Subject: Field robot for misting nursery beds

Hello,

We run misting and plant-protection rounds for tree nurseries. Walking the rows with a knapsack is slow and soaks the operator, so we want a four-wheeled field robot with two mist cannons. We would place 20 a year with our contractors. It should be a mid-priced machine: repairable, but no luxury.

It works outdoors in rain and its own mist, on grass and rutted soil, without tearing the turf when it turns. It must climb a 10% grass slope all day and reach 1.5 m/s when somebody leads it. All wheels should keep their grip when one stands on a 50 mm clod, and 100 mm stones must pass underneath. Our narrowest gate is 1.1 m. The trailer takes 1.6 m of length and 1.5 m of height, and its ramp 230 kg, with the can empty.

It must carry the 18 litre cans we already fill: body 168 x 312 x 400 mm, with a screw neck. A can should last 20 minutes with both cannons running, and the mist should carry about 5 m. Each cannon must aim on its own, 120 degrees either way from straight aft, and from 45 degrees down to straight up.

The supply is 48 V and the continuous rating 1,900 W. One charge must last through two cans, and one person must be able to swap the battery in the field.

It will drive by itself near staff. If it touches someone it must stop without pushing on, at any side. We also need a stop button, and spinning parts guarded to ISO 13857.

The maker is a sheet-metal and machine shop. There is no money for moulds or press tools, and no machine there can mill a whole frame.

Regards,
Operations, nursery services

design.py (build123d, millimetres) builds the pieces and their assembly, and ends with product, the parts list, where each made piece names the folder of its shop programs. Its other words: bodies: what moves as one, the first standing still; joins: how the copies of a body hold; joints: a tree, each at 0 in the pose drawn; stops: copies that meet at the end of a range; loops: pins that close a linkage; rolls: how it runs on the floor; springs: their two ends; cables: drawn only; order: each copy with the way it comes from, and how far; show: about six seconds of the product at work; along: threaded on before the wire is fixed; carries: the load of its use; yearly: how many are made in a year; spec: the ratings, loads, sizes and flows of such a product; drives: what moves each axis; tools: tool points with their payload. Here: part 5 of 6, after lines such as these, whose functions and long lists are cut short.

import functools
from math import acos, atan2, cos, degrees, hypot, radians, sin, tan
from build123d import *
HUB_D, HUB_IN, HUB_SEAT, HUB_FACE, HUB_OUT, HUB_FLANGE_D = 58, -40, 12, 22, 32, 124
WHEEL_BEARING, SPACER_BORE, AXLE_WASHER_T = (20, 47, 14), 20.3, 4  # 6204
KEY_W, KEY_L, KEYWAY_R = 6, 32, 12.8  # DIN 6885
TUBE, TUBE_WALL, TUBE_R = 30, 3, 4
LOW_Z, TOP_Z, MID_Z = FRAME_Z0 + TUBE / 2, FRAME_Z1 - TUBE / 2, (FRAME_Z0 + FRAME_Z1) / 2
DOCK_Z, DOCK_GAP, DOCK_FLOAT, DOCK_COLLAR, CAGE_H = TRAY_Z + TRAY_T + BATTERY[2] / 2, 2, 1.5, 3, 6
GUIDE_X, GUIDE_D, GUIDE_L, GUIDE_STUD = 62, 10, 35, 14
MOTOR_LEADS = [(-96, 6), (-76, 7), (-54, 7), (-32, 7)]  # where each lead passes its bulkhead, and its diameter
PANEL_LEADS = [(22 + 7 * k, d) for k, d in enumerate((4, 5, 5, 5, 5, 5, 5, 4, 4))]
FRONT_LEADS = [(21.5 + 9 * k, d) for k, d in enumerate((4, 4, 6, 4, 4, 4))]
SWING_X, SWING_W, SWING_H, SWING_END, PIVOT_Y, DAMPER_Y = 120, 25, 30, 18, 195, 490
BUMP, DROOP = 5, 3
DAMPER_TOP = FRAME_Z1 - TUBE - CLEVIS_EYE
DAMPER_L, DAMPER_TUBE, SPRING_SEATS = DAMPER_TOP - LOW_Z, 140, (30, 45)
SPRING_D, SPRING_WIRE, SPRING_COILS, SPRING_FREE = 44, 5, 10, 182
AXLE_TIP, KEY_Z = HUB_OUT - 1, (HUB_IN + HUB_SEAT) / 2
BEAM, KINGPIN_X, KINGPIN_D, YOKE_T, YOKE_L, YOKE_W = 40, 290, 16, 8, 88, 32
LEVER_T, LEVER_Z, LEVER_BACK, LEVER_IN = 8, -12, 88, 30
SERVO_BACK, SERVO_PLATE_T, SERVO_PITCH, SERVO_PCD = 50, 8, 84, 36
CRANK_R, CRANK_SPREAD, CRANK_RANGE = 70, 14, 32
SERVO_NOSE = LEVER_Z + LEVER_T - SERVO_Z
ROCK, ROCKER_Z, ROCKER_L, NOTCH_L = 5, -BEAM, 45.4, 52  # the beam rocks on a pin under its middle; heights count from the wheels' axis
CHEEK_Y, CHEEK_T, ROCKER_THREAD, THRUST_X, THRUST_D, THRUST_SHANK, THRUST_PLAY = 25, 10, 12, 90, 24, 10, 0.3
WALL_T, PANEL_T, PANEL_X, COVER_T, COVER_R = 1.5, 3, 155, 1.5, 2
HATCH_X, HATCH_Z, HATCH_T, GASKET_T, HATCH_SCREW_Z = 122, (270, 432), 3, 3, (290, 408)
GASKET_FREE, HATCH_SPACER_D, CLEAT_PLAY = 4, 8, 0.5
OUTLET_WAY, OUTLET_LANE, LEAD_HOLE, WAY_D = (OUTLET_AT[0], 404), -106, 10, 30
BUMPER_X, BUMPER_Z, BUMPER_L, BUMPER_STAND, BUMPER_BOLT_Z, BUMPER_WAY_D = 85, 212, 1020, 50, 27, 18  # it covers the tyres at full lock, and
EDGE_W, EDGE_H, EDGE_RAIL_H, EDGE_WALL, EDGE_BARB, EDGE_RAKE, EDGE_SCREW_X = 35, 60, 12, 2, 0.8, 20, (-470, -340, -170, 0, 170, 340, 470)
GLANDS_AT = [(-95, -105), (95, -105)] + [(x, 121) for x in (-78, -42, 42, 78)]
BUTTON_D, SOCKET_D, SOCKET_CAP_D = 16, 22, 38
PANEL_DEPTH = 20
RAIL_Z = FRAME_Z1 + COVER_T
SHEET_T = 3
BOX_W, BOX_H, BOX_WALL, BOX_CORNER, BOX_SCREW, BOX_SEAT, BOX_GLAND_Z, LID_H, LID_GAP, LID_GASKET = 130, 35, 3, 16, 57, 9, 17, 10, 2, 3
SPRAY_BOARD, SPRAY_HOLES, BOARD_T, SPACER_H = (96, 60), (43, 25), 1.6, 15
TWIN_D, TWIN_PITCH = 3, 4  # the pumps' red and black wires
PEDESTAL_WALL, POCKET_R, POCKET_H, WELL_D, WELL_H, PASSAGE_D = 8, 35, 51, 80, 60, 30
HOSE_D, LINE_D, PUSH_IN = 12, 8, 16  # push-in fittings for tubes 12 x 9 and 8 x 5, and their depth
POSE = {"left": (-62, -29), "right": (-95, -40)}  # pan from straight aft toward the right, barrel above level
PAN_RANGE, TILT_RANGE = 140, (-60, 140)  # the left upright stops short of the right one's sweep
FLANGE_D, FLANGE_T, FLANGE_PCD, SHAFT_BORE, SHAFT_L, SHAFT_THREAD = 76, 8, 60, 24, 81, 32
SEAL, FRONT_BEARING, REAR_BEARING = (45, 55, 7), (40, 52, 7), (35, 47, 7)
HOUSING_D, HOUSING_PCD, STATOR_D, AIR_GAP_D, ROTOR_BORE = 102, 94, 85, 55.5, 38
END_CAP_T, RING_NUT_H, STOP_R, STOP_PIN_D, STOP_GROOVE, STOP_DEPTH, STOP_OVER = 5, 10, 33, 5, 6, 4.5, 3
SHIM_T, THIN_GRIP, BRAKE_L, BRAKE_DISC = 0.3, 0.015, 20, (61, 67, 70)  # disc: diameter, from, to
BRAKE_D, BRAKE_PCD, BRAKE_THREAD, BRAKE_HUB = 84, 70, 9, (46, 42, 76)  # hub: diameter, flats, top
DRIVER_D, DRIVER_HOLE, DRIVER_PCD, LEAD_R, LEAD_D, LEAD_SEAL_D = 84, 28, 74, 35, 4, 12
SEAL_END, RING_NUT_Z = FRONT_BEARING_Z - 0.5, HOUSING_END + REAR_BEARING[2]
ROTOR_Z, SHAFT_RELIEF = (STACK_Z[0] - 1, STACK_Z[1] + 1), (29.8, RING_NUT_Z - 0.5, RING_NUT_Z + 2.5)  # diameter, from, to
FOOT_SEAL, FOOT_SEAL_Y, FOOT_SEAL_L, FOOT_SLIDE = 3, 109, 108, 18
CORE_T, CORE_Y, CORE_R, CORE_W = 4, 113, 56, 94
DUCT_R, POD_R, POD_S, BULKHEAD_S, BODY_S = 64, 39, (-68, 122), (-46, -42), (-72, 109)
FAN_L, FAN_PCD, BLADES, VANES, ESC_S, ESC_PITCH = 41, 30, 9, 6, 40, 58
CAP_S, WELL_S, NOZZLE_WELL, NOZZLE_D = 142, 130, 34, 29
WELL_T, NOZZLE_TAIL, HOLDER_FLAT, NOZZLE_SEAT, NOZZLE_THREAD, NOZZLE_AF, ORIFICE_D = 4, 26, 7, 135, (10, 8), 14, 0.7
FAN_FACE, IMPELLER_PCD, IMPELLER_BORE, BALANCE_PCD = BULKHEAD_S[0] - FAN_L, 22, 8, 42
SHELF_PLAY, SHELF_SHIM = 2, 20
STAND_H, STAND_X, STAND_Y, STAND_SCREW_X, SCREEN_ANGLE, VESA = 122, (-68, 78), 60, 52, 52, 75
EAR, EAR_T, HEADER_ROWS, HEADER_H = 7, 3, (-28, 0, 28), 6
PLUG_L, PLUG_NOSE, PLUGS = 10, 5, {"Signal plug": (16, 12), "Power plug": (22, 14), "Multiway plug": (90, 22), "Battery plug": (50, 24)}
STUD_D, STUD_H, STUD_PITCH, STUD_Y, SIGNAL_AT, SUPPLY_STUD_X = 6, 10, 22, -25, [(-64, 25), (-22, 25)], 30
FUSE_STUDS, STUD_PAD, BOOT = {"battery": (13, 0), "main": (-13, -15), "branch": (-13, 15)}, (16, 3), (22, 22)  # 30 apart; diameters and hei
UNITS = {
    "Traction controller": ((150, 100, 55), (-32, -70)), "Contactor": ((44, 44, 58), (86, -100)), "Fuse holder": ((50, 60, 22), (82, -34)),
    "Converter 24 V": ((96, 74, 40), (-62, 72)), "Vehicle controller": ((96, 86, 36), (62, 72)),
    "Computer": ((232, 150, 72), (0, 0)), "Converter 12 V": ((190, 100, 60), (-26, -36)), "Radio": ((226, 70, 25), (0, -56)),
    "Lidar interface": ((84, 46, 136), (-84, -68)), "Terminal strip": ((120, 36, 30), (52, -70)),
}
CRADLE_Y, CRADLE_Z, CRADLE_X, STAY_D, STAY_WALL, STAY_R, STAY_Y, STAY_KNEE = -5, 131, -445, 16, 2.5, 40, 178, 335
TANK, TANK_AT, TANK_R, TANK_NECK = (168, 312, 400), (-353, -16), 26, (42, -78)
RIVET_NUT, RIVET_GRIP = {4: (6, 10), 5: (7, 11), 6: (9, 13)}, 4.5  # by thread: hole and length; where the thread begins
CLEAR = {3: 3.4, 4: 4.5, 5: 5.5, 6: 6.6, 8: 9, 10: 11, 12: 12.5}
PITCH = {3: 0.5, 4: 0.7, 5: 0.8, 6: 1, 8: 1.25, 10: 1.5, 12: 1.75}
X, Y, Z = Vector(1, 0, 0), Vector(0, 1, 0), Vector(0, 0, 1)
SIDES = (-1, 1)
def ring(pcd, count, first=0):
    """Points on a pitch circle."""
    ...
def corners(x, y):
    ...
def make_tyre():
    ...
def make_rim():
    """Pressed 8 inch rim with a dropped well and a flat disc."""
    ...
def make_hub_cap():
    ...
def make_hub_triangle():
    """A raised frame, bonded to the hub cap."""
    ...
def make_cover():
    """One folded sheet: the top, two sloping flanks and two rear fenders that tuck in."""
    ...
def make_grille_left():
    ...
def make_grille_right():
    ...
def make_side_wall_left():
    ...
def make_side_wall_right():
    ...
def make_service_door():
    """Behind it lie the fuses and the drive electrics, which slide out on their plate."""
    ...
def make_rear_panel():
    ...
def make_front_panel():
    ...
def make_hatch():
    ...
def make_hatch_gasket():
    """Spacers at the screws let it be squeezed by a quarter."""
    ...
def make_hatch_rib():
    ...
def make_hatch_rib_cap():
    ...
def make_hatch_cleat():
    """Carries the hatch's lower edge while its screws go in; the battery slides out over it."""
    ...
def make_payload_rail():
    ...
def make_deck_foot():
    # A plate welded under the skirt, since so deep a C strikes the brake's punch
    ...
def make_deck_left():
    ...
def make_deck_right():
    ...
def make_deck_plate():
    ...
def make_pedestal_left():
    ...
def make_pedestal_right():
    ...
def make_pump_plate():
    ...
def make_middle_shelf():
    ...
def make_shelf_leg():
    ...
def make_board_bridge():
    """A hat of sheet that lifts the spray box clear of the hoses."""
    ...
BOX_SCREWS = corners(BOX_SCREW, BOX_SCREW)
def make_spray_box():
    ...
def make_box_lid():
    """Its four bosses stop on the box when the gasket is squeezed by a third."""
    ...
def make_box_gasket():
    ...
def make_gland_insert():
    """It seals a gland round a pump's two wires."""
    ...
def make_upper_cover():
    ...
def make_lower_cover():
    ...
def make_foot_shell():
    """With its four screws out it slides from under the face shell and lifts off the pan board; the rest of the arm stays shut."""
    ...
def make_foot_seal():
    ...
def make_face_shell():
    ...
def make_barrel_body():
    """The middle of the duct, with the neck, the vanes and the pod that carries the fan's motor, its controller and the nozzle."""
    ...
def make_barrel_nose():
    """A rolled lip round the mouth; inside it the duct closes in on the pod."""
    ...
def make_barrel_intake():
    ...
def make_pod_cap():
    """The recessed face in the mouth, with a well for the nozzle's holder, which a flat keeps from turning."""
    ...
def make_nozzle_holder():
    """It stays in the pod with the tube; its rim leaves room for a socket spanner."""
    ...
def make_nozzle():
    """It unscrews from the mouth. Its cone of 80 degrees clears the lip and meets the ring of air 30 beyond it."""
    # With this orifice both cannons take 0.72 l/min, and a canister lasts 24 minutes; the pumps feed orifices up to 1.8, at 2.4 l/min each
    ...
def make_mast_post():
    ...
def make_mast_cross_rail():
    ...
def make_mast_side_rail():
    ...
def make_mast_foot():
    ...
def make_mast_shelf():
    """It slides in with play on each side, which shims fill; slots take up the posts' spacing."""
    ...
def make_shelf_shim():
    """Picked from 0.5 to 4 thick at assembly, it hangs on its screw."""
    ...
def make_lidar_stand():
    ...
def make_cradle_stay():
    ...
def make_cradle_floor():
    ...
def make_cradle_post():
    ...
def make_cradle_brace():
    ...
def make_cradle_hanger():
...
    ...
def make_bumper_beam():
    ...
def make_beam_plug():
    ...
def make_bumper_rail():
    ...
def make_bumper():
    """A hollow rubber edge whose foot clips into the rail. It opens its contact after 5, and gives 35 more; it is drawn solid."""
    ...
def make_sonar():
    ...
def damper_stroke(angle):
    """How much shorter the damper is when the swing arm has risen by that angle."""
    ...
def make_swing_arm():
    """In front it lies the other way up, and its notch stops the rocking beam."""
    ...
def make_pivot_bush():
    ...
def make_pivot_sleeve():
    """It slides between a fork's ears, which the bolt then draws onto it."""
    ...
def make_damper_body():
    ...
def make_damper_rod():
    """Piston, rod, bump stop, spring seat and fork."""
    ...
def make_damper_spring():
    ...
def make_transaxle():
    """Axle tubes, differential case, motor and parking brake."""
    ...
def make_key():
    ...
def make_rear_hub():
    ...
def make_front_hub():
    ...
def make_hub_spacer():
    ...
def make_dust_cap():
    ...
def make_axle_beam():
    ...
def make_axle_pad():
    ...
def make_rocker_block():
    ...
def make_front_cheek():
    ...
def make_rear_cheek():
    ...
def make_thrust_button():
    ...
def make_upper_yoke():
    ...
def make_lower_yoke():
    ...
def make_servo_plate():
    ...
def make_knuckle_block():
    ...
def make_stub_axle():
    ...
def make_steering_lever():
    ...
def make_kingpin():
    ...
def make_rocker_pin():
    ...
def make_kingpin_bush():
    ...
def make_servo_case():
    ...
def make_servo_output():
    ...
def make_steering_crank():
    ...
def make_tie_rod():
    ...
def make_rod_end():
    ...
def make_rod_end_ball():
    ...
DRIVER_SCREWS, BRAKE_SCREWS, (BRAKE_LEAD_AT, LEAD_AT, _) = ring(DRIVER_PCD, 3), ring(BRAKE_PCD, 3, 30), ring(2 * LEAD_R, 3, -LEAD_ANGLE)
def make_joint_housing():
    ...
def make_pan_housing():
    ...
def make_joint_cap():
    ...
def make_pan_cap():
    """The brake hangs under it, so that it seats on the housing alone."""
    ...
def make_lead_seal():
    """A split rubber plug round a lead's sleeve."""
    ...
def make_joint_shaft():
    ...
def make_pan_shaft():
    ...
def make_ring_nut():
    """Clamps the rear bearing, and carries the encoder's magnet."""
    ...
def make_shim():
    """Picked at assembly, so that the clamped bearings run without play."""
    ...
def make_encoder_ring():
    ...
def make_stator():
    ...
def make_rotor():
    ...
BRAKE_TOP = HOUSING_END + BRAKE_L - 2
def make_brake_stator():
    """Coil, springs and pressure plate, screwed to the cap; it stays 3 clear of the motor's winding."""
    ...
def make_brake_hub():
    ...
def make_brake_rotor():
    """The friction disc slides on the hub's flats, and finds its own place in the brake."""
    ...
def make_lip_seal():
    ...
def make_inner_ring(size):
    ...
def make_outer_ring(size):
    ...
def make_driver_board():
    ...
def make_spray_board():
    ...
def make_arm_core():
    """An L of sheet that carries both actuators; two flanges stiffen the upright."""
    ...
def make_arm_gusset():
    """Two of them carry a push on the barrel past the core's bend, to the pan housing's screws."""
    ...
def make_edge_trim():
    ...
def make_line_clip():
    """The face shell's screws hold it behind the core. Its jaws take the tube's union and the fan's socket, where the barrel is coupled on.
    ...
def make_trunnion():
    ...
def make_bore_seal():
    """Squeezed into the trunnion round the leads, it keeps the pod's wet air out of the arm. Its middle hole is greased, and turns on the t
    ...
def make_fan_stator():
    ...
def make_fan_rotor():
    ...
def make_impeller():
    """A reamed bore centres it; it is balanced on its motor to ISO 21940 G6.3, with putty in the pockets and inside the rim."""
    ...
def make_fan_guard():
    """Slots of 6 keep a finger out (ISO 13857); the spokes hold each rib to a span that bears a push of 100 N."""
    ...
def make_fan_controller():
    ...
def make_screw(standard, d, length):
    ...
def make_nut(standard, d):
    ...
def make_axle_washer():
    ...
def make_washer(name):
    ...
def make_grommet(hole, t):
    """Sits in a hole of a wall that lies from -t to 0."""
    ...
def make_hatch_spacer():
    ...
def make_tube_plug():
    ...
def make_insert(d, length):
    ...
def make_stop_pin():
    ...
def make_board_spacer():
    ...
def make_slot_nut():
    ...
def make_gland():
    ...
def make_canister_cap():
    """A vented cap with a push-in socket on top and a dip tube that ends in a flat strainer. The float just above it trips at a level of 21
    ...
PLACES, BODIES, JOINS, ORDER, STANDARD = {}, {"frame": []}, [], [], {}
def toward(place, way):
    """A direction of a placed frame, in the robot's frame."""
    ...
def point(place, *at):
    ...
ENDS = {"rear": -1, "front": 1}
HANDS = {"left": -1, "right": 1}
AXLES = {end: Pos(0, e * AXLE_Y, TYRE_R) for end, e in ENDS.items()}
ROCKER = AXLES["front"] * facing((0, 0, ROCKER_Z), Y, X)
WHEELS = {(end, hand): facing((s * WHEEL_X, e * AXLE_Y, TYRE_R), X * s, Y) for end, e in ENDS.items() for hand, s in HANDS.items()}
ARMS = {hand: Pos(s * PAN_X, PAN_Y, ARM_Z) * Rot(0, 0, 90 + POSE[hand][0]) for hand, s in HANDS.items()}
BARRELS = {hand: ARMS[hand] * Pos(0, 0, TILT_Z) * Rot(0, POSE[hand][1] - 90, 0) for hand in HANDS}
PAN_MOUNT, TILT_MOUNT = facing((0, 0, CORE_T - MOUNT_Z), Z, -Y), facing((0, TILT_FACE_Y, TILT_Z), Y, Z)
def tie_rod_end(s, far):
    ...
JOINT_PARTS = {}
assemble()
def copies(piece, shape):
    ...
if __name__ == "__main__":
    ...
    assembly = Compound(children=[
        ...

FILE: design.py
        *copies("Transaxle", make_transaxle()),  # Transaxle
        *copies("Key", make_key()),  # Key
        *copies("Rear hub", make_rear_hub()),  # Rear hub
        *copies("Axle washer", make_axle_washer()),  # Axle washer
        *copies("Dust cap", make_dust_cap()),  # Dust cap
        *copies("Swing arm", make_swing_arm()),  # Swing arm
        *copies("Pivot bush", make_pivot_bush()),  # Pivot bush
        *copies("Pivot sleeve", make_pivot_sleeve()),  # Pivot sleeve
        *copies("Damper body", make_damper_body()),  # Damper body
        *copies("Damper rod", make_damper_rod()),  # Damper rod
        *copies("Damper spring", make_damper_spring()),  # Damper spring
        *copies("Axle beam", make_axle_beam()),  # Axle beam
        *copies("Axle pad", make_axle_pad()),  # Axle pad
        *copies("Rear cheek", make_rear_cheek()),  # Rear cheek
        *copies("Front cheek", make_front_cheek()),  # Front cheek
        *copies("Thrust button", make_thrust_button()),  # Thrust button
        *copies("Rocker block", make_rocker_block()),  # Rocker block
        *copies("Rocker pin", make_rocker_pin()),  # Rocker pin
        *copies("Upper yoke", make_upper_yoke()),  # Upper yoke
        *copies("Lower yoke", make_lower_yoke()),  # Lower yoke
        *copies("Servo plate", make_servo_plate()),  # Servo plate
        *copies("Knuckle block", make_knuckle_block()),  # Knuckle block
        *copies("Stub axle", make_stub_axle()),  # Stub axle
        *copies("Steering lever", make_steering_lever()),  # Steering lever
        *copies("Kingpin bush", make_kingpin_bush()),  # Kingpin bush
        *copies("Front hub", make_front_hub()),  # Front hub
        *copies("Wheel bearing inner ring", make_inner_ring(WHEEL_BEARING)),  # Wheel bearing inner ring
        *copies("Wheel bearing outer ring", make_outer_ring(WHEEL_BEARING)),  # Wheel bearing outer ring
        *copies("Hub spacer", make_hub_spacer()),  # Hub spacer
        *copies("Tie rod", make_tie_rod()),  # Tie rod
        *copies("Rod end", make_rod_end()),  # Rod end
        *copies("Rod end ball", make_rod_end_ball()),  # Rod end ball
        *copies("Servo case", make_servo_case()),  # Servo case
        *copies("Servo output", make_servo_output()),  # Servo output
        *copies("Steering crank", make_steering_crank()),  # Steering crank
        *copies("Kingpin", make_kingpin()),  # Kingpin
        *copies("Floor plate", make_floor_plate()),  # Floor plate
        *copies("Rivet nut M4", make_rivet_nut(4)),  # Rivet nut M4
        *copies("Traction controller", make_traction_controller()),  # Traction controller
        *copies("Signal plug", make_plug("Signal plug")),  # Signal plug
        *copies("Power plug", make_plug("Power plug")),  # Power plug
        *copies("Contactor", make_contactor()),  # Contactor
        *copies("Fuse holder", make_fuse_holder()),  # Fuse holder
        *copies("Stud boot", make_stud_boot()),  # Stud boot
        *copies("Converter 24 V", make_finned("Converter 24 V")),  # Converter 24 V
        *copies("Vehicle controller", make_vehicle_controller()),  # Vehicle controller
        *copies("Multiway plug", make_plug("Multiway plug")),  # Multiway plug
        *copies("Side wall left", make_side_wall_left()),  # Side wall left
        *copies("Wall grommet", make_grommet(LEAD_HOLE, WALL_T)),  # Wall grommet
        *copies("Side wall right", make_side_wall_right()),  # Side wall right
        *copies("Rear panel", make_rear_panel()),  # Rear panel
        *copies("Stop button", make_stop_button()),  # Stop button
        *copies("Panel nut M22", make_nut("panel", SOCKET_D)),  # Panel nut M22
        *copies("Push button", make_push_button()),  # Push button
        *copies("Panel nut M16", make_nut("panel", BUTTON_D)),  # Panel nut M16
        *copies("Socket", make_socket()),  # Socket
        *copies("Socket cap", make_socket_cap()),  # Socket cap
        *copies("Lamp", make_lamp()),  # Lamp
        *copies("Lamp lens", make_lamp_lens()),  # Lamp lens
        *copies("Front panel", make_front_panel()),  # Front panel
        *copies("Sonar", make_sonar()),  # Sonar
        *copies("Bumper beam", make_bumper_beam()),  # Bumper beam
        *copies("Bumper stub", make_bumper_stub()),  # Bumper stub
        *copies("Bumper foot", make_bumper_foot()),  # Bumper foot
        *copies("Bumper bracket", make_bumper_bracket()),  # Bumper bracket
        *copies("Beam plug", make_beam_plug()),  # Beam plug
        *copies("Bumper rail", make_bumper_rail()),  # Bumper rail
        *copies("Bumper", make_bumper()),  # Bumper
        *copies("Cover", make_cover()),  # Cover
        *copies("Gland", make_gland()),  # Gland
        *copies("Gland nut", make_nut("panel", BUTTON_D)),  # Gland nut
        *copies("Outlet", make_outlet()),  # Outlet
        *copies("Grille left", make_grille_left()),  # Grille left
        *copies("Grille right", make_grille_right()),  # Grille right
        *copies("Battery", make_battery()),  # Battery
        *copies("Battery plug", make_battery_plug()),  # Battery plug
        *copies("Plug cage", make_plug_cage()),  # Plug cage
        *copies("Guide pin", make_guide_pin()),  # Guide pin
        *copies("Service door", make_service_door()),  # Service door
        *copies("Hatch", make_hatch()),  # Hatch
        *copies("Hatch rib", make_hatch_rib()),  # Hatch rib
        *copies("Hatch rib cap", make_hatch_rib_cap()),  # Hatch rib cap
        *copies("Hatch spacer", make_hatch_spacer()),  # Hatch spacer
        *copies("Hatch gasket", make_hatch_gasket()),  # Hatch gasket
        *copies("Hatch cleat", make_hatch_cleat()),  # Hatch cleat
        *copies("Payload rail", make_payload_rail()),  # Payload rail
        *copies("Slot nut", make_slot_nut()),  # Slot nut
        *copies("Tyre", make_tyre()),  # Tyre
        *copies("Rim", make_rim()),  # Rim
        *copies("Hub cap", make_hub_cap()),  # Hub cap
        *copies("Hub triangle", make_hub_triangle()),  # Hub triangle
        *copies("Cradle floor", make_cradle_floor()),  # Cradle floor
        *copies("Cradle post", make_cradle_post()),  # Cradle post
        *copies("Cradle stay", make_cradle_stay()),  # Cradle stay
        *copies("Cradle hanger", make_cradle_hanger()),  # Cradle hanger
        *copies("Cradle brace", make_cradle_brace()),  # Cradle brace
        *copies("Tube plug", make_tube_plug()),  # Tube plug
        *copies("Cross plate", make_cross_plate()),  # Cross plate
        *copies("Canister", make_canister()),  # Canister
        *copies("Canister cap", make_canister_cap()),  # Canister cap
        *copies("Pump plate", make_pump_plate()),  # Pump plate
        *copies("Pump head", make_pump_head()),  # Pump head
        *copies("Pump motor", make_pump_motor()),  # Pump motor
        *copies("Tee", make_tee()),  # Tee
        *copies("Deck foot", make_deck_foot()),  # Deck foot
        *copies("Deck left", make_deck_left()),  # Deck left
        *copies("Deck right", make_deck_right()),  # Deck right
        *copies("Shelf leg", make_shelf_leg()),  # Shelf leg
        *copies("Middle shelf", make_middle_shelf()),  # Middle shelf
        *copies("Shelf grommet", make_grommet(WAY_D, SHEET_T)),  # Shelf grommet
        *copies("Board bridge", make_board_bridge()),  # Board bridge
        *copies("Spray box", make_spray_box()),  # Spray box
        *copies("Box lid", make_box_lid()),  # Box lid
        *copies("Box gasket", make_box_gasket()),  # Box gasket
        *copies("Gland insert", make_gland_insert()),  # Gland insert
        *copies("Board spacer", make_board_spacer()),  # Board spacer
        *copies("Spray board", make_spray_board()),  # Spray board
        *copies("Joint housing", make_joint_housing()),  # Joint housing
        *copies("Pan housing", make_pan_housing()),  # Pan housing
        *copies("Front bearing inner ring", make_inner_ring(FRONT_BEARING)),  # Front bearing inner ring
        *copies("Front bearing outer ring", make_outer_ring(FRONT_BEARING)),  # Front bearing outer ring
        *copies("Lip seal", make_lip_seal()),  # Lip seal
        *copies("Joint shaft", make_joint_shaft()),  # Joint shaft
        *copies("Pan shaft", make_pan_shaft()),  # Pan shaft
        *copies("Stop pin", make_stop_pin()),  # Stop pin
        *copies("Stator", make_stator()),  # Stator
        *copies("Rotor", make_rotor()),  # Rotor
        *copies("Brake stator", make_brake_stator()),  # Brake stator
        *copies("Brake rotor", make_brake_rotor()),  # Brake rotor
        *copies("Brake hub", make_brake_hub()),  # Brake hub
        *copies("Pan cap", make_pan_cap()),  # Pan cap
        *copies("Joint cap", make_joint_cap()),  # Joint cap
        *copies("Lead seal", make_lead_seal()),  # Lead seal
        *copies("Shim", make_shim()),  # Shim
        *copies("Rear bearing inner ring", make_inner_ring(REAR_BEARING)),  # Rear bearing inner ring
        *copies("Rear bearing outer ring", make_outer_ring(REAR_BEARING)),  # Rear bearing outer ring
        *copies("Ring nut", make_ring_nut()),  # Ring nut
        *copies("Encoder ring", make_encoder_ring()),  # Encoder ring
        *copies("Driver board", make_driver_board()),  # Driver board
        *copies("Pod cap", make_pod_cap()),  # Pod cap
        *copies("Nozzle holder", make_nozzle_holder()),  # Nozzle holder
        *copies("Nozzle", make_nozzle()),  # Nozzle
        *copies("Barrel nose", make_barrel_nose()),  # Barrel nose
        *copies("Barrel body", make_barrel_body()),  # Barrel body
        *copies("Fan stator", make_fan_stator()),  # Fan stator
        *copies("Fan rotor", make_fan_rotor()),  # Fan rotor
        *copies("Fan controller", make_fan_controller()),  # Fan controller
        *copies("Impeller", make_impeller()),  # Impeller
        *copies("Barrel intake", make_barrel_intake()),  # Barrel intake
        *copies("Fan guard", make_fan_guard()),  # Fan guard
        *copies("Lower cover", make_lower_cover()),  # Lower cover
        *copies("Upper cover", make_upper_cover()),  # Upper cover
        *copies("Foot shell", make_foot_shell()),  # Foot shell
        *copies("Arm core", make_arm_core()),  # Arm core
        *copies("Arm gusset", make_arm_gusset()),  # Arm gusset
        *copies("Edge trim", make_edge_trim()),  # Edge trim
        *copies("Face shell", make_face_shell()),  # Face shell
        *copies("Foot seal", make_foot_seal()),  # Foot seal
        *copies("Line clip", make_line_clip()),  # Line clip
        *copies("Tube union", make_tube_union()),  # Tube union
        *copies("Fan socket", make_fan_socket()),  # Fan socket
        *copies("Fan plug", make_fan_plug()),  # Fan plug
        *copies("Rotary union", make_rotary_union()),  # Rotary union
        *copies("Trunnion", make_trunnion()),  # Trunnion
        *copies("Bore seal", make_bore_seal()),  # Bore seal
        *copies("Pedestal left", make_pedestal_left()),  # Pedestal left
        *copies("Check valve", make_check_valve()),  # Check valve
        *copies("Swivel elbow", make_swivel_elbow()),  # Swivel elbow
        *copies("Cannon socket", make_cannon_socket()),  # Cannon socket
        *copies("Cannon plug", make_cannon_plug()),  # Cannon plug
        *copies("Pedestal right", make_pedestal_right()),  # Pedestal right
        *copies("Deck plate", make_deck_plate()),  # Deck plate
        *copies("Mast foot", make_mast_foot()),  # Mast foot
        *copies("Mast post", make_mast_post()),  # Mast post
        *copies("Mast cross rail", make_mast_cross_rail()),  # Mast cross rail
        *copies("Mast side rail", make_mast_side_rail()),  # Mast side rail
        *copies("Mast shelf", make_mast_shelf()),  # Mast shelf
        *copies("Shelf shim", make_shelf_shim()),  # Shelf shim
        *copies("Computer", make_finned("Computer")),  # Computer
        *copies("Converter 12 V", make_converter_12()),  # Converter 12 V
        *copies("Radio", make_plain("Radio")),  # Radio
        *copies("Lidar interface", make_plain("Lidar interface")),  # Lidar interface
        *copies("Terminal strip", make_terminal_strip()),  # Terminal strip
        *copies("Lidar stand", make_lidar_stand()),  # Lidar stand
        *copies("Display", make_display()),  # Display
        *copies("Display glass", make_display_glass()),  # Display glass
        *copies("Lidar base", make_lidar_base()),  # Lidar base
        *copies("Lidar window", make_lidar_window()),  # Lidar window
        *copies("Lidar lid", make_lidar_lid()),  # Lidar lid
        *copies("Insert M3x4", make_insert(3, 4)),  # Insert M3x4
        *copies("Insert M4x6", make_insert(4, 6)),  # Insert M4x6
        *copies("Washer ISO7089 M6", make_washer("Washer ISO7089 M6")),  # Washer ISO7089 M6
        *copies("Washer DIN7349 M6", make_washer("Washer DIN7349 M6")),  # Washer DIN7349 M6
        *copies("Nut ISO10511 M10", make_nut("ISO10511", 10)),  # Nut ISO10511 M10
        *copies("Nut ISO10511 M12", make_nut("ISO10511", 12)),  # Nut ISO10511 M12
        *copies("Nut ISO10511 M4", make_nut("ISO10511", 4)),  # Nut ISO10511 M4
        *copies("Nut ISO10511 M5", make_nut("ISO10511", 5)),  # Nut ISO10511 M5
        *copies("Nut ISO10511 M6", make_nut("ISO10511", 6)),  # Nut ISO10511 M6
        *copies("Nut ISO10511 M8", make_nut("ISO10511", 8)),  # Nut ISO10511 M8
        *copies("Nut ISO4035 M12", make_nut("ISO4035", 12)),  # Nut ISO4035 M12
        *copies("Nut ISO4035 M8", make_nut("ISO4035", 8)),  # Nut ISO4035 M8
        *copies("Screw ISO10642 M6x16", make_screw("ISO10642", 6, 16)),  # Screw ISO10642 M6x16
        *copies("Screw ISO4017 M10x16", make_screw("ISO4017", 10, 16)),  # Screw ISO4017 M10x16
        *copies("Screw ISO4017 M10x55", make_screw("ISO4017", 10, 55)),  # Screw ISO4017 M10x55
        *copies("Screw ISO4762 M3x10", make_screw("ISO4762", 3, 10)),  # Screw ISO4762 M3x10
        *copies("Screw ISO4762 M4x12", make_screw("ISO4762", 4, 12)),  # Screw ISO4762 M4x12
        *copies("Screw ISO4762 M4x14", make_screw("ISO4762", 4, 14)),  # Screw ISO4762 M4x14
        *copies("Screw ISO4762 M4x16", make_screw("ISO4762", 4, 16)),  # Screw ISO4762 M4x16
        *copies("Screw ISO4762 M4x20", make_screw("ISO4762", 4, 20)),  # Screw ISO4762 M4x20
        *copies("Screw ISO4762 M5x16", make_screw("ISO4762", 5, 16)),  # Screw ISO4762 M5x16
        *copies("Screw ISO4762 M5x25", make_screw("ISO4762", 5, 25)),  # Screw ISO4762 M5x25
        *copies("Screw ISO4762 M5x35", make_screw("ISO4762", 5, 35)),  # Screw ISO4762 M5x35
        *copies("Screw ISO4762 M6x12", make_screw("ISO4762", 6, 12)),  # Screw ISO4762 M6x12
        *copies("Screw ISO4762 M6x14", make_screw("ISO4762", 6, 14)),  # Screw ISO4762 M6x14
        *copies("Screw ISO4762 M8x20", make_screw("ISO4762", 8, 20)),  # Screw ISO4762 M8x20
        *copies("Screw ISO4762 M8x30", make_screw("ISO4762", 8, 30)),  # Screw ISO4762 M8x30
        *copies("Screw ISO7380 M3x6", make_screw("ISO7380", 3, 6)),  # Screw ISO7380 M3x6
        *copies("Screw ISO7380 M3x8", make_screw("ISO7380", 3, 8)),  # Screw ISO7380 M3x8
        *copies("Screw ISO7380 M4x10", make_screw("ISO7380", 4, 10)),  # Screw ISO7380 M4x10
        *copies("Screw ISO7380 M4x12", make_screw("ISO7380", 4, 12)),  # Screw ISO7380 M4x12
        *copies("Screw ISO7380 M4x16", make_screw("ISO7380", 4, 16)),  # Screw ISO7380 M4x16
        *copies("Screw ISO7380 M4x20", make_screw("ISO7380", 4, 20)),  # Screw ISO7380 M4x20
        *copies("Screw ISO7380 M4x45", make_screw("ISO7380", 4, 45)),  # Screw ISO7380 M4x45
        *copies("Screw ISO7380 M4x8", make_screw("ISO7380", 4, 8)),  # Screw ISO7380 M4x8
        *copies("Screw ISO7380 M5x10", make_screw("ISO7380", 5, 10)),  # Screw ISO7380 M5x10
        *copies("Screw ISO7380 M5x12", make_screw("ISO7380", 5, 12)),  # Screw ISO7380 M5x12
        *copies("Screw ISO7380 M5x14", make_screw("ISO7380", 5, 14)),  # Screw ISO7380 M5x14
        *copies("Screw ISO7380 M5x16", make_screw("ISO7380", 5, 16)),  # Screw ISO7380 M5x16
        *copies("Screw ISO7380 M5x25", make_screw("ISO7380", 5, 25)),  # Screw ISO7380 M5x25
        *copies("Screw ISO7380 M6x10", make_screw("ISO7380", 6, 10)),  # Screw ISO7380 M6x10
        *copies("Screw ISO7380 M6x12", make_screw("ISO7380", 6, 12)),  # Screw ISO7380 M6x12
        *copies("Screw ISO7380 M6x16", make_screw("ISO7380", 6, 16)),  # Screw ISO7380 M6x16
        *copies("Screw ISO7380 M6x20", make_screw("ISO7380", 6, 20)),  # Screw ISO7380 M6x20
    ])


def made(material, finish, *names):
    return {name: {"folder": name.lower().replace(" ", "_"), "material": material, "finish": finish} for name in names}


def bought(what, finish, grams=None, material=None, threads=()):
    entry = {"bought": what, "finish": finish, "grams": grams, "material": material, "threads": list(threads)}
    return {key: value for key, value in entry.items() if value}


def thread(d, z0, z1, at=(0, 0), pitch=None, male=False):
    return {"male": male, "d": d, "pitch": pitch or PITCH[d], "from": [*at, z0], "to": [*at, z1]}


def panel_thread(d):
    return [thread(d, 0, -PANEL_DEPTH, pitch=1, male=True)]


BLACK, GREY, WHITE, SHELL = "#1d1d20 paint", "#3c3b40 paint", "#f1f1f4 paint", "#43464d plastic"
WHEEL = "wheel 16 x 6.50-8, tubeless tyre on a steel rim, four holes on 100"
TRANSAXLE = "transaxle 48 V 1000 W: brushless motor with Hall sensors and encoder, power-off brake, 25:1 differential gearbox"
DAMPER = f"coil-over spring-damper {DAMPER_L:g} x 41 with preload collar, spring wire {SPRING_WIRE} x {SPRING_D}, {SPRING_COILS} coils, free length {SPRING_FREE}"
SERVO = "steering servo 48 V 150 W with 100:1 planetary gearbox, absolute encoder and CAN driver"
TORQUE_MOTOR = "frameless torque motor 85 x 22, 24 V 25 W, 4.2 ohm, 1 Nm/A, 2.4 A rated and 4 A peak"
BRAKE = f"hollow-shaft spring-applied brake {BRAKE_D} x 18 with floating disc, 5 Nm, released by 24 V 8 W"
DOCK = f"keyed blind-mate battery plug 48 V 150 A with signal contacts, floating {DOCK_FLOAT} each way in its flange"
FAN = "brushless outrunner motor 5035 with potted winding and sealed bearings, IP67, 48 V 300 W, 10000 rpm"
PUMP = "diaphragm pump 24 V 60 W, 2.4 l/min at 0.6 MPa, with bypass valve, pressure switch and 12 mm push-in ports"
LIDAR, SCREEN_UNIT, LAMP = "16-line lidar 12 V 10 W", "10 inch display 12 V 8 W", "LED lamp 12 V 2 W"
PIVOT, ROD_END = "pivot bush 10 x 20 x 30, PTFE lined, with steel sleeve", "rod end POS8, male M8"

PIECES = {
    **made("mild steel S235", BLACK, "Pivot tube", "Sill", "Bay post", "Frame brace", "Top rail", "End post", "Cross tube", "End tube", "Clevis", "Battery tray", "Axle beam", "Axle pad",
           "Belly plate", "Rear bulkhead", "Front bulkhead", "Rocker block", "Servo plate", "Swing arm", "Cradle floor", "Cradle post", "Cradle stay", "Cradle hanger", "Cradle brace", "Cross plate",
           "Battery lug", "Bumper beam", "Bumper stub", "Bumper foot", "Bumper bracket", "Rear end tube"),
    **made("structural steel S355", BLACK, "Upper yoke", "Lower yoke", "Front cheek", "Rear cheek"),
    **made("structural steel S355", "zinc steel", "Knuckle block", "Stub axle", "Steering lever", "Steering crank", "Hub spacer"),
    **made("steel C45", "zinc steel", "Front hub", "Rear hub"),
    **made("free-cutting steel 11SMnPb30", "zinc steel", "Tie rod"),
    **made("steel DC01", WHITE, "Cover"),
    **made("steel DC01", BLACK, "Side wall left", "Side wall right", "Service door", "Floor plate"),
    **made("steel DC01", GREY, "Rear panel", "Front panel", "Hatch", "Hatch rib", "Hatch rib cap", "Grille left", "Grille right"),
    **made("mild steel S235", "#33313a paint", "Deck left", "Deck right", "Deck foot"),
    **made("foam", "black rubber", "Hatch gasket"),
    **made("aluminium 5052-H32", GREY, "Deck plate", "Pump plate", "Middle shelf", "Shelf leg", "Board bridge", "Hub cap"),
    **made("aluminium 5052-H32", BLACK, "Lidar stand"),
    **made("aluminium 5052-H32", "#c8323a paint", "Hub triangle"),
    **made("aluminium 5052-H32", "aluminium", "Arm core", "Arm gusset", "Mast shelf"),
    **made("aluminium 6063-T6", "aluminium", "Payload rail"),
    **made("aluminium 6061-T6", "#cfd2d6 paint", "Mast post", "Mast cross rail", "Mast side rail", "Mast foot"),
    **made("aluminium 6061-T6", "#625a64 paint", "Pedestal left", "Pedestal right"),
    **made("aluminium 6061-T6", "aluminium", "Joint housing", "Pan housing", "Joint cap", "Pan cap", "Ring nut", "Trunnion"),
    **made("aluminium 6061-T6", BLACK, "Dust cap"),
    **made("stainless steel 303", "stainless steel", "Joint shaft", "Pan shaft"),
    **made("stainless steel 304", "stainless steel", "Fan guard"),
    **made("PA12", SHELL, "Foot shell", "Face shell", "Upper cover", "Lower cover", "Barrel body", "Barrel nose", "Barrel intake"),
    **made("PA12", "#2c2b31 plastic", "Pod cap", "Impeller", "Hatch cleat", "Line clip"),
    **made("FR4", "green", "Driver board", "Spray board"),
    **{piece: {"bought": size} | ({"finish": "zinc steel"} if size.startswith("ISO") else {}) for piece, size in STANDARD.items()},
    "Tyre": bought(WHEEL, "#3a3a3d rubber", 3900, "rubber"),
    "Rim": bought(WHEEL, "#2a2a2e paint", 2400, "steel"),
    "Transaxle": bought(TRANSAXLE, GREY, 14500, "aluminium"),
    "Half shaft": bought(TRANSAXLE, "steel", 700, "steel", [thread(12, AXLE_TIP, HUB_SEAT - 1, male=True)]),
    "Washer ISO7089 M6": {"bought": "ISO7089 M6", "finish": "zinc steel"},
    "Washer DIN7349 M6": bought("thick washer DIN 7349 for M6, 6.4 x 17 x 3", "zinc steel", 5, "steel"),
    "Axle washer": bought(f"heavy washer 12.5 x 28 x {AXLE_WASHER_T}", "zinc steel", 15, "steel"),
    "Wall grommet": bought(f"grommet for a {LEAD_HOLE} hole in {WALL_T} sheet", "black rubber", None, "rubber"),
    "Post grommet": bought(f"grommet for a {LEAD_HOLE} hole in {TUBE_WALL} sheet", "black rubber", None, "rubber"),
    "Shelf grommet": bought(f"grommet for a {WAY_D} hole in {SHEET_T} sheet", "black rubber", None, "rubber"),
    "Tube plug": bought(f"plug for tube {STAY_D} x {STAY_WALL}", "black rubber", None, "rubber EPDM"),
    "Key": bought(f"parallel key DIN 6885 A {KEY_W} x {KEY_W} x {KEY_L}", "steel", 9, "steel"),
    "Pivot bush": bought(PIVOT, "bronze", 30, "bronze"),
    "Pivot sleeve": bought(PIVOT, "steel", 20, "steel"),
    "Damper body": bought(DAMPER, BLACK, 420, "steel"),
    "Damper rod": bought(DAMPER, "steel", 380, "steel"),
    "Damper spring": bought(DAMPER, "#b9bcc2 paint", 190, "spring steel"),
    "Kingpin": bought("shoulder screw ISO 7379 16 x 50, M12, hardened and ground", "steel", 130, "steel", [thread(12, -BEAM / 2, -BEAM / 2 - 18, male=True)]),
    "Rocker pin": bought("shoulder screw ISO 7379 16 x 60, M12, hardened and ground", "steel", 145, "steel", [thread(ROCKER_THREAD, -CHEEK_Y, -CHEEK_Y - 18, male=True)]),
    "Thrust button": bought(f"press-in slide button {THRUST_D} with shank {THRUST_SHANK}", "black plastic", 4, "acetal (POM)"),
    "Kingpin bush": bought("flanged sintered bronze bush 16 x 20 x 16", "bronze", 16, "bronze"),
    "Rod end": bought(ROD_END, "zinc steel", 30, "steel", [{"male": True, "d": 8, "pitch": PITCH[8], "from": [17, 0, 0], "to": [42, 0, 0]}]),
    "Rod end ball": bought(ROD_END, "steel", 10, "steel"),

    "Servo case": bought(SERVO, BLACK, 2500, "aluminium"),
    "Servo output": bought(SERVO, "steel", 550, "steel", [thread(5, SERVO_NOSE, SERVO_NOSE + 12, at) for at in ring(SERVO_PCD, 6)]),
    **{f"Wheel bearing {part} ring": {"bought": "BEARING 6204"} for part in ("inner", "outer")},
    **{f"Front bearing {part} ring": bought("sealed ball bearing 6808 C3, 40 x 52 x 7", "steel", grams, "steel") for part, grams in (("inner", 12), ("outer", 21))},
    **{f"Rear bearing {part} ring": bought("sealed ball bearing 6807 C3, 35 x 47 x 7", "steel", grams, "steel") for part, grams in (("inner", 11), ("outer", 18))},
    "Lip seal": bought("shaft lip seal 45 x 55 x 7", "black rubber", 9, "rubber FKM"),
    "Stator": bought(TORQUE_MOTOR, "copper", 520, "steel"),
    "Rotor": bought(TORQUE_MOTOR, "steel", 220, "steel"),
    "Brake stator": bought(BRAKE, "steel", 410, "steel", [thread(4, BRAKE_TOP, BRAKE_TOP - BRAKE_THREAD, at) for at in BRAKE_SCREWS]),
    "Brake rotor": bought(BRAKE, "steel", 30, "steel"),
    "Brake hub": bought(f"driving hub with two flats for the {BRAKE_D} brake, bore {ROTOR_BORE} H7", "steel", 70, "steel"),
    "Encoder ring": bought("sintered NdFeB magnet ring N45SH, 36 x 52 x 6, magnetised across", "nickel", 50),
    "Lead seal": bought(f"split sealing plug for a {LEAD_SEAL_D} hole and a {LEAD_D} lead", "black rubber", None, "rubber EPDM"),
    "Bore seal": bought(f"split sealing insert {PASSAGE_D} with four holes", "black rubber", None, "rubber FKM"),
    "Foot seal": bought(f"self-adhesive closed-cell foam strip {FOOT_SEAL} x {FOOT_SEAL}", "black rubber", None, "foam"),
    **{f"{end} cable entry": bought(f"split cable entry strip for {len(leads)} leads", "black rubber", None, "rubber EPDM") for end, leads in (("Rear", MOTOR_LEADS + PANEL_LEADS), ("Front", FRONT_LEADS))},
    "Fan stator": bought(FAN, "copper", 190, "aluminium", [thread(3, BULKHEAD_S[0], BULKHEAD_S[0] - 7, at) for at in ring(FAN_PCD, 4, 45)]),
    "Fan rotor": bought(FAN, BLACK, 130, "aluminium", [thread(3, FAN_FACE, FAN_FACE + 7, at) for at in ring(IMPELLER_PCD, 4)]),
    "Fan controller": bought("potted brushless controller 48 V 15 A with CAN", "black plastic", 55),
    "Nozzle holder": bought("bulkhead nozzle holder M16 x 1 with flat, M10 x 1 inside, push-in for tube 8 x 5", "black plastic", 9, "acetal (POM)",
                            [thread(BUTTON_D, WELL_S, WELL_S - NOZZLE_TAIL + 10, pitch=1, male=True), thread(NOZZLE_THREAD[0], NOZZLE_SEAT, NOZZLE_SEAT - NOZZLE_THREAD[1] - 2, pitch=1)]),
    "Nozzle": bought(f"hollow-cone nozzle, 80 degrees, ceramic orifice {ORIFICE_D}, 0.36 l/min at 6 bar, M10 x 1 with seal", "black plastic", 2, "acetal (POM)",
                     [thread(NOZZLE_THREAD[0], NOZZLE_SEAT, NOZZLE_SEAT - NOZZLE_THREAD[1], pitch=1, male=True)]),
    "Stop pin": bought(f"hardened dowel pin ISO 8734 {STOP_PIN_D} m6 x 16", "steel", 2.4, "steel"),
    "Shim": bought(f"shim ring for a {REAR_BEARING[0]} shaft, {SHIM_T} thick", "steel", 0.4, "steel"),
    "Edge trim": bought(f"edge trim for {CORE_T} sheet", "black rubber", None, "rubber EPDM"),
    "Hatch spacer": bought(f"spacer {CLEAR[4]} x {HATCH_SPACER_D} x {GASKET_T}", "black plastic", 0.1, "PA6"),
    "Loom clip": bought("self-adhesive flat cable clamp 70", "black plastic", 4, "PA6"),
    **{f"Rivet nut M{d}": bought(f"knurled rivet nut M{d} with small head, grip 1.5 to 3.5", "zinc steel", None, "steel", [thread(d, -RIVET_GRIP, -length)]) | {"set": True}
       for d, (_, length) in RIVET_NUT.items()},
    "Battery": bought("lithium iron phosphate battery 48 V 25 Ah, 120 A, sealed to IP65, with protection board and thermistor, rack ears and guide bushes", "#27476e plastic", 13000),
    "Guide pin": bought(f"tapered locating pin {GUIDE_D} x {GUIDE_L} with hexagon collar and M6 stud", "stainless steel", 30, "stainless steel", [thread(6, 0, -GUIDE_STUD, male=True)]),
    "Traction controller": bought("brushless traction controller 48 V 50 A with five M6 studs, CAN and brake output", "aluminium", 1300),
    "Signal plug": bought("keyed sealed plug with signal contacts and a supply pair", "black plastic", 4, "PA6"),
    "Power plug": bought("keyed sealed two-pole plug, 25 A, with a coding pin for its voltage", "black plastic", 8, "PA6"),
    "Multiway plug": bought("keyed sealed plug, 40 ways, eight of them for 25 A", "black plastic", 40, "PA6"),
    "Battery plug": bought(DOCK, "#77797d plastic", 65, "PC"),
    "Plug cage": bought(DOCK, "#77797d plastic", 12, "PC"),
    "Fan socket": bought("keyed sealed two-pole in-line socket, 48 V 15 A", "black plastic", 6, "PA6"),
    "Fan plug": bought("keyed sealed two-pole in-line plug, 48 V 15 A", "black plastic", 4, "PA6"),
    "Cannon socket": bought("sealed angle socket with flange gasket and potted back, 48 V, two contacts of 25 A and four of 8 A", "nickel", 40, "zinc"),
    "Cannon plug": bought("keyed sealed plug with screw terminals, 48 V, two contacts of 25 A and four of 8 A", "black plastic", 20, "PA6"),
    "Contactor": bought("main contactor 48 V 150 A, coil 48 V 4 W", "black plastic", 380),
    "Fuse holder": bought("fuse block with 100 A main fuse and 15 A branch fuse, three M6 studs between barriers", "black plastic", 130),
    "Stud boot": bought("insulating boot for an M6 stud", "#d8323c rubber", None, "silicone"),
    "Spray box": bought(f"sealed box {BOX_W} x {BOX_W} x {BOX_H + LID_H}, IP67, with threaded inserts and five holes for M16 glands", "#d5d7da plastic", 140, "PC",
                        [thread(4, *span, at) for at in BOX_SCREWS for span in ((0, 10), (BOX_H, BOX_H - 12))] + [thread(3, BOX_SEAT, BOX_WALL, at) for at in corners(*SPRAY_HOLES)]),
    "Box lid": bought(f"clear lid for the box {BOX_W} x {BOX_W}", "clear", 70, "PC"),
    "Box gasket": bought(f"closed-cell foam gasket for the box {BOX_W} x {BOX_W}", "black rubber", None, "foam"),
    "Gland insert": bought(f"sealing insert for an M16 gland with two holes of {TWIN_D}", "black rubber", None, "rubber NBR"),
    "Shelf shim": bought(f"slotted shim {SHELF_SHIM} x {SHELF_SHIM} x {SHELF_PLAY} for M5", "aluminium", 2, "aluminium"),
    "Converter 24 V": bought("sealed converter 48 V to 24 V 20 A", "aluminium", 520),
    "Vehicle controller": bought("vehicle controller with CAN, inertial sensor, two M6 supply studs and fused 48 V and 24 V outlets", BLACK, 420),
    "Computer": bought("fanless industrial computer 12 V 45 W", BLACK, 2300),
    "Converter 12 V": bought("enclosed converter 48 V to 12 V 15 A", "#c4cbd0 paint", 850),
    "Radio": bought("radio router with RTK receiver 12 V 8 W", GREY, 420),
    "Lidar interface": bought("lidar interface box 12 V", BLACK, 330),
    "Terminal strip": bought("fused terminal strip, 12 ways, 20 A", "#4a3040 plastic", 160),
    "Lidar base": bought(LIDAR, "#c9ccd2 paint", 600, "aluminium", [thread(5, 0, 10, at) for at in ring(70, 3)]),
    "Lidar window": bought(LIDAR, "#1f4f86 plastic", 650),
    "Lidar lid": bought(LIDAR, "#c9ccd2 paint", 250),
    "Display": bought(SCREEN_UNIT, "#4b525c plastic", 620, None, [thread(4, 0, 9, at) for at in corners(VESA / 2, VESA / 2)]),
    "Display glass": bought(SCREEN_UNIT, "#9db0cf plastic", 120),
    "Pump head": bought(PUMP, "black plastic", 650),
    "Pump motor": bought(PUMP, "#b9bcc8 paint", 1750),
    "Tee": bought("push-in stem tee for tube 12 x 9", "black plastic", 16, "PP"),
    "Swivel elbow": bought("rotary push-in stem elbow for tube 8 x 5, 10 bar, with ball bearing and FKM seal", "stainless steel", 35, "stainless steel"),
    "Rotary union": bought("straight rotary push-in union for tube 8 x 5, 10 bar, with ball bearing and FKM seal", "stainless steel", 30, "stainless steel"),
    "Tube union": bought("straight push-in union for tube 8 x 5, 10 bar, with FKM seals", "black plastic", 5, "PP"),
    "Check valve": bought("anti-drip check valve 0.5 bar, M16 x 1.5, push-in for tubes 12 x 9 and 8 x 5", "stainless steel", 190, "stainless steel", [thread(BUTTON_D, 0, -8, pitch=1.5, male=True)]),
    "Canister": bought("canister 18 l", "#f3f2f8 plastic", 1100, "HDPE", [thread(38, TANK[2] + 10, TANK[2], TANK_NECK, 3, True)]),
    "Canister cap": bought("vented suction lance with 100 mesh strainer, float switch and push-in socket for tube 12 x 9", "#f3f2f8 plastic", 90, "PP", [thread(38, 1, 10, pitch=3)]),
    "Lamp": bought(LAMP, "#55575e plastic", 50),
    "Lamp lens": bought(LAMP, "#f6e9ee plastic", 5),
    "Stop button": bought("emergency stop button 22 mm, two normally closed contacts, 48 V 3 A", "#e02a26 plastic", 45, None, panel_thread(SOCKET_D)),
    "Push button": bought("sealed latching push button 16 mm, 48 V 3 A", "stainless steel", 20, None, panel_thread(BUTTON_D)),
    "Socket": bought("sealed round socket 22 mm with cap, 48 V 15 A", "chrome", 45, None, panel_thread(SOCKET_D)),
    "Socket cap": bought(f"weather cap {SOCKET_CAP_D} for a round socket", "#8e929c rubber", None, "rubber EPDM"),
    "Outlet": bought("sealed angle supply outlet 22 mm, 48 V 10 A", "#f0d018 plastic", 50, None, panel_thread(SOCKET_D)),
    "Sonar": bought("ultrasonic sensor 12 V, M22, 75 degree cone, 3 m", "black plastic", 25, None, panel_thread(SOCKET_D)),
    "Bumper": bought(f"safety edge bumper {EDGE_W} x {EDGE_H} x {BUMPER_L} with normally closed contact strip, 48 V 0.5 A", "black rubber", 870, "rubber EPDM"),
    "Bumper rail": bought(f"aluminium C rail {EDGE_W} x {EDGE_RAIL_H} x {BUMPER_L} for a safety edge", "aluminium", 295, "aluminium"),
    "Beam plug": bought(f"plug for square tube {TUBE} x {TUBE_WALL}", "black rubber", 6, "rubber EPDM"),
    "Panel nut M22": bought("panel nut M22 x 1", "nickel", 7, "brass", [thread(SOCKET_D, 0, 4, pitch=1)]),
    "Panel nut M16": bought("panel nut M16 x 1", "nickel", 3, "brass", [thread(BUTTON_D, 0, 3, pitch=1)]),
    "Gland nut": bought("gland lock nut M16 x 1.5", "nickel", 3, "brass", [thread(BUTTON_D, 0, 3, pitch=1.5)]),
    "Slot nut": bought("slot nut M6 for slot 8", "zinc steel", 9, "steel", [thread(6, -0.5, -6.3)]),
    "Board spacer": bought(f"hexagon spacer M3 x {SPACER_H}, male and female", "brass", 3, "brass", [thread(3, 0, -6, male=True), thread(3, SPACER_H, SPACER_H - 7)]),
}
for piece, longer in (("Joint shaft", 0), ("Pan shaft", BRAKE_L)):
    PIECES[piece]["threads"] = [thread(SHAFT_THREAD, SHAFT_L + longer, SHAFT_RELIEF[2] + longer, pitch=1.5, male=True)]
PIECES["Ring nut"]["threads"] = [thread(SHAFT_THREAD, RING_NUT_Z, RING_NUT_Z + RING_NUT_H, pitch=1.5)]


def hinge(name, on, moves, frame, axis, span=None, **more):
    return {"name": name, "type": "hinge", "on": on, "moves": moves, "at": point(frame, 0, 0, 0), "axis": toward(frame, axis), **({"range": list(span)} if span else {}), **more}


JOINTS, LOOPS, STOPS, SPRINGS, DRIVES = [], [], [], [], []
for i, (end, e) in enumerate(ENDS.items()):
    axle = f"{end} axle"
    JOINTS.append(hinge(f"{end} suspension", "frame", axle, Pos(0, e * PIVOT_Y, LOW_Z), X * e, (-DROOP, BUMP)))
    for k, (hand, s) in enumerate(HANDS.items()):
        top, damper, rod, n = Pos(s * SWING_X, e * DAMPER_Y, DAMPER_TOP), f"{end} {hand} damper", f"{end} {hand} rod", 2 * i + k + 1
        JOINTS += [hinge(f"{damper} eye", "frame", damper, top, X), {**hinge(f"{damper} stroke", damper, rod, top, Z, (damper_stroke(-DROOP), damper_stroke(BUMP))), "type": "slide"}]
        LOOPS.append({"between": [rod, axle], "at": point(top, 0, 0, -DAMPER_L), "axis": [1, 0, 0]})
        SPRINGS.append({"copy": f"Damper spring-{n}", "from": [damper, point(top, 0, 0, -SPRING_SEATS[0])], "to": [rod, point(top, 0, 0, SPRING_SEATS[1] - DAMPER_L)]})
    STOPS += [{"joint": f"{end} suspension", "at": at, "between": [f"Damper rod-{2 * i + 1}", f"Damper body-{2 * i + 1}"]} for at in (-DROOP, BUMP)]
JOINTS.append(hinge("front rock", "front axle", "front beam", ROCKER, Z, (-ROCK, ROCK), holds_by="load"))  # the ground moves it
STOPS += [{"joint": "front rock", "at": s * ROCK, "between": ["Axle beam-1", f"Swing arm-{3 + (s > 0)}"]} for s in SIDES]
JOINTS.append(hinge("steer", "front beam", "crank", AXLES["front"] * Pos(0, -SERVO_BACK, LEVER_Z), Z, (-CRANK_RANGE, CRANK_RANGE)))
DRIVES.append({"joint": "steer", "by": ["Servo case-1", "Servo output-1"], "rated": 40, "peak": 80, "speed": 120})
for k, (hand, s) in enumerate(HANDS.items()):
    knuckle, arm, barrel, (pan, tilt) = f"{hand} knuckle", f"{hand} arm", f"{hand} barrel", POSE[hand]
    JOINTS += [
        hinge(f"rear {hand} drive", "rear axle", f"rear {hand} wheel", WHEELS["rear", hand], -Z * s),
        hinge(f"{hand} kingpin", "front beam", knuckle, AXLES["front"] * Pos(s * KINGPIN_X, 0, 0), Z),
        hinge(f"{hand} rod end", "crank", f"{hand} tie rod", tie_rod_end(s, 0), Z),
        hinge(f"front {hand} spin", knuckle, f"front {hand} wheel", WHEELS["front", hand], -Z * s),
        hinge(f"{hand} pan", "frame", arm, ARMS[hand], Z, (-PAN_RANGE - pan, PAN_RANGE - pan)),
        hinge(f"{hand} tilt", arm, barrel, ARMS[hand] * TILT_MOUNT, Z, (TILT_RANGE[0] - tilt, TILT_RANGE[1] - tilt)),
        hinge(f"{hand} fan", barrel, f"{hand} fan", BARRELS[hand] * Pos(0, 0, FAN_FACE + 20), -Z),
    ]
    LOOPS.append({"between": [f"{hand} tie rod", knuckle], "at": point(tie_rod_end(s, 1), 0, 0, 0), "axis": [0, 0, 1]})
    # One motor, 1000 W at 2500 rpm through 25:1, drives both rear wheels by a differential; each is listed with its half
    DRIVES += [  # pan and tilt give 1 Nm/A; their peak of 4 A takes 18 V cold and 23 V hot; the barrel is balanced and needs no brake
        {"joint": f"rear {hand} drive", "by": ["Transaxle-1", f"Half shaft-{k + 1}"], "rated": 45, "peak": 90, "speed": 600, "brake": True},
        *[{"joint": f"{hand} {joint}", "by": JOINT_PARTS[f"{hand} {joint}"], "rated": 2.4, "peak": 4, "speed": 60, "brake": joint == "pan"} for joint in ("pan", "tilt")],
        {"joint": f"{hand} fan", "by": JOINT_PARTS[f"{hand} fan"], "rated": 0.25, "peak": 0.45, "speed": 60000},
    ]

# Supply rails
#   48 V, 15 A   branch fuse, always on: the vehicle controller, and through it the charging socket and the 12 V converter
#   48 V, 100 A  behind the contactor, in 16 mm2: traction controller, 50 A; in 10 mm2 the vehicle controller's studs, 50 A at the most,
#                for its fused outlets: each fan 15 A, servo 7.5 A, payload 10 A, 24 V converter 15 A
#   24 V, 20 A   converter on the floor, in 2.5 mm2 to the vehicle controller alone; through its fuses of 7.5 A each cannon's joints, 6.8 A at the peak,
#                and in 1.5 mm2 the spray board with both pumps, 5 A
#   12 V, 15 A   converter in the mast, through the terminal strip: computer, radio and lidar; the computer feeds the display
#   12 V, 2 A    vehicle controller: lamps and sonars
# Drivers and their cables
#   transaxle motor: traction controller, 50 A, three cores of 10 mm2 on studs; Hall sensors, encoder and brake have a lead and a plug of their own
#   steering servo: its own driver, 6 A; supply and CAN from the vehicle controller
#   each cannon: one cable to the socket on its pedestal, with 2 x 1.5 mm2 for the fan, 2 x 0.75 mm2 for the joints, and CAN
#   pan and tilt motors: a driver board each, with a bridge for 8 A and a chip that reads the encoder ring; the joints' bus runs from board to board, on two contacts a pole
#   pan brakes: the pan boards' brake output, 0.33 A; they close when the 24 V goes
#   fan motors: a fan controller each, 11.5 A at the peak, on its own pair from the socket, which passes no board and has a plug in the upright; CAN comes from the tilt board
#   pumps: spray board, 2.5 A each in 0.75 mm2, on plugs of 12 A and fuses of 4 A; it ramps them up one after the other and cuts one that draws over 3.5 A;
#          the canister's float switch stops them before they run dry
#   stop button and both bumpers: in series in the contactor's coil circuit, so that any of them cuts all drives and lets the brakes close
#   push buttons, sonars, service sockets: inputs of the vehicle controller
# Speed limits of the vehicle controller
#   0.3 m/s      driverless, with anything within 1.5 m of sonars or lidar, and in reverse: it stops in 28, within the 35 that the bumper gives
#   0.2 m/s      the same, down a slope of more than 3%: at 10% it stops in 24
#   1 m/s        driverless on a free way: it stops in 0.35 m from sighting
#   2.1 m/s      only under an operator's hold-to-run remote control
# It also trims traction whenever the average draw passes 1900 W

CABLES = []
JACKET, RED, PATCH, HOSE, LINE = "black rubber", "#d8323c plastic", "#ececf0 plastic", "#6f6c72 plastic", "#d9e4ec plastic"


def way(*points, on="frame", frame=Pos()):
    """Corners of a cable's way, given in a frame of a body."""
    return [(on, (frame * Pos(*p)).position) for p in points]


def cable(d, finish, *ways):
    """Lays a cable along its corners, each rounded as widely as its two legs allow."""
    bodies, at = zip(*(corner for part in ways for corner in part))
    legs = [b - a for a, b in zip(at, at[1:])]
    heading = [leg.normalized() for leg in legs]
    turn = [0] + [tan(acos(min(a.dot(b), 1)) / 2) for a, b in zip(heading, heading[1:])] + [0]
    room = [(leg.length - 1) / (turn[k] + turn[k + 1] + 1e-6) for k, leg in enumerate(legs)]
    through = [(bodies[0], at[0], heading[0])]
    for k in range(1, len(legs)):
        r, before, after = min(room[k - 1], room[k], 14 * d), heading[k - 1], heading[k]
        if turn[k] < 0.02:
            through.append((bodies[k], at[k], after))
            continue
        middle = at[k] + (after - before).normalized() * r * (hypot(1, turn[k]) - 1)
        arc = [(at[k] - before * r * turn[k], before), (middle, (before + after).normalized()), (at[k] + after * r * turn[k], after)]
        through += [(bodies[k], p, h) for p, h in arc if (p - through[-1][1]).length > d / 2]
    if (at[-1] - through[-1][1]).length < d / 2:
        through.pop()
    through.append((bodies[-1], at[-1], heading[-1]))
    CABLES.append({"d": d, "finish": finish, "through": [[body, [round(v, 1) for v in p], [round(v, 3) for v in h]] for body, p, h in through]})


def seat(name):
    """A cased unit's sizes, and the middle of its underside."""
    return UNITS[name][0], PLACES[name][0].position


def behind(name, x, z, lead, proud=0):
    """A terminal in a unit's rear face, and a point that far from it."""
    (_, w, _), at = seat(name)
    return way(*[at + Vector(x, -w / 2 - proud - y, z) for y in (0, lead)])


def beside(name, y, lead):
    (l, _, h), at = seat(name)
    return way(*[at + Vector(-l / 2 - x, y, h / 2) for x in (0, lead)])


def socket(name, k, lead):
    """A place in a unit's row of sockets, from -1 to 1."""
    l, _, h = UNITS[name][0]
    return behind(name, k * l / 3, h / 2 - 3, lead, 4 + PLUG_L)


def stud(name, lead):
    """From the top of one of the fuse holder's studs, up through its boot."""
    (_, _, h), at = seat("Fuse holder")
    return way(*[at + Vector(*FUSE_STUDS[name], h + STUD_PAD[1] + STUD_H + z) for z in (0, lead)])


def lug(name, spot, heading, lead):
    """From the side of a stud on a unit's top, level, to a point that far from it."""
    (_, _, h), at = seat(name)
    return way(*[at + Vector(*spot, h + STUD_H / 2) + heading * reach for reach in (STUD_D / 2, lead)])


def header(row, k, z):
    """From a height down to place k of 10 in one of the vehicle controller's three rows."""
    (_, _, h), at = seat("Vehicle controller")
    x, y = at.X + (k - 4.5) * 9, at.Y + HEADER_ROWS[row]
    return way((x, y, z), (x, y, at.Z + h + HEADER_H + PLUG_L))


def gland(k, low, high):
    return way(*[(*GLANDS_AT[k], z) for z in (low, RAIL_Z - 12, RAIL_Z + 26, high)])


def pushed_in(mouth, lead):
    """From the bottom of a push-in socket to a point that far outside it."""
    return way(*[(0, 0, z) for z in (-PUSH_IN, 1, lead)], frame=mouth)
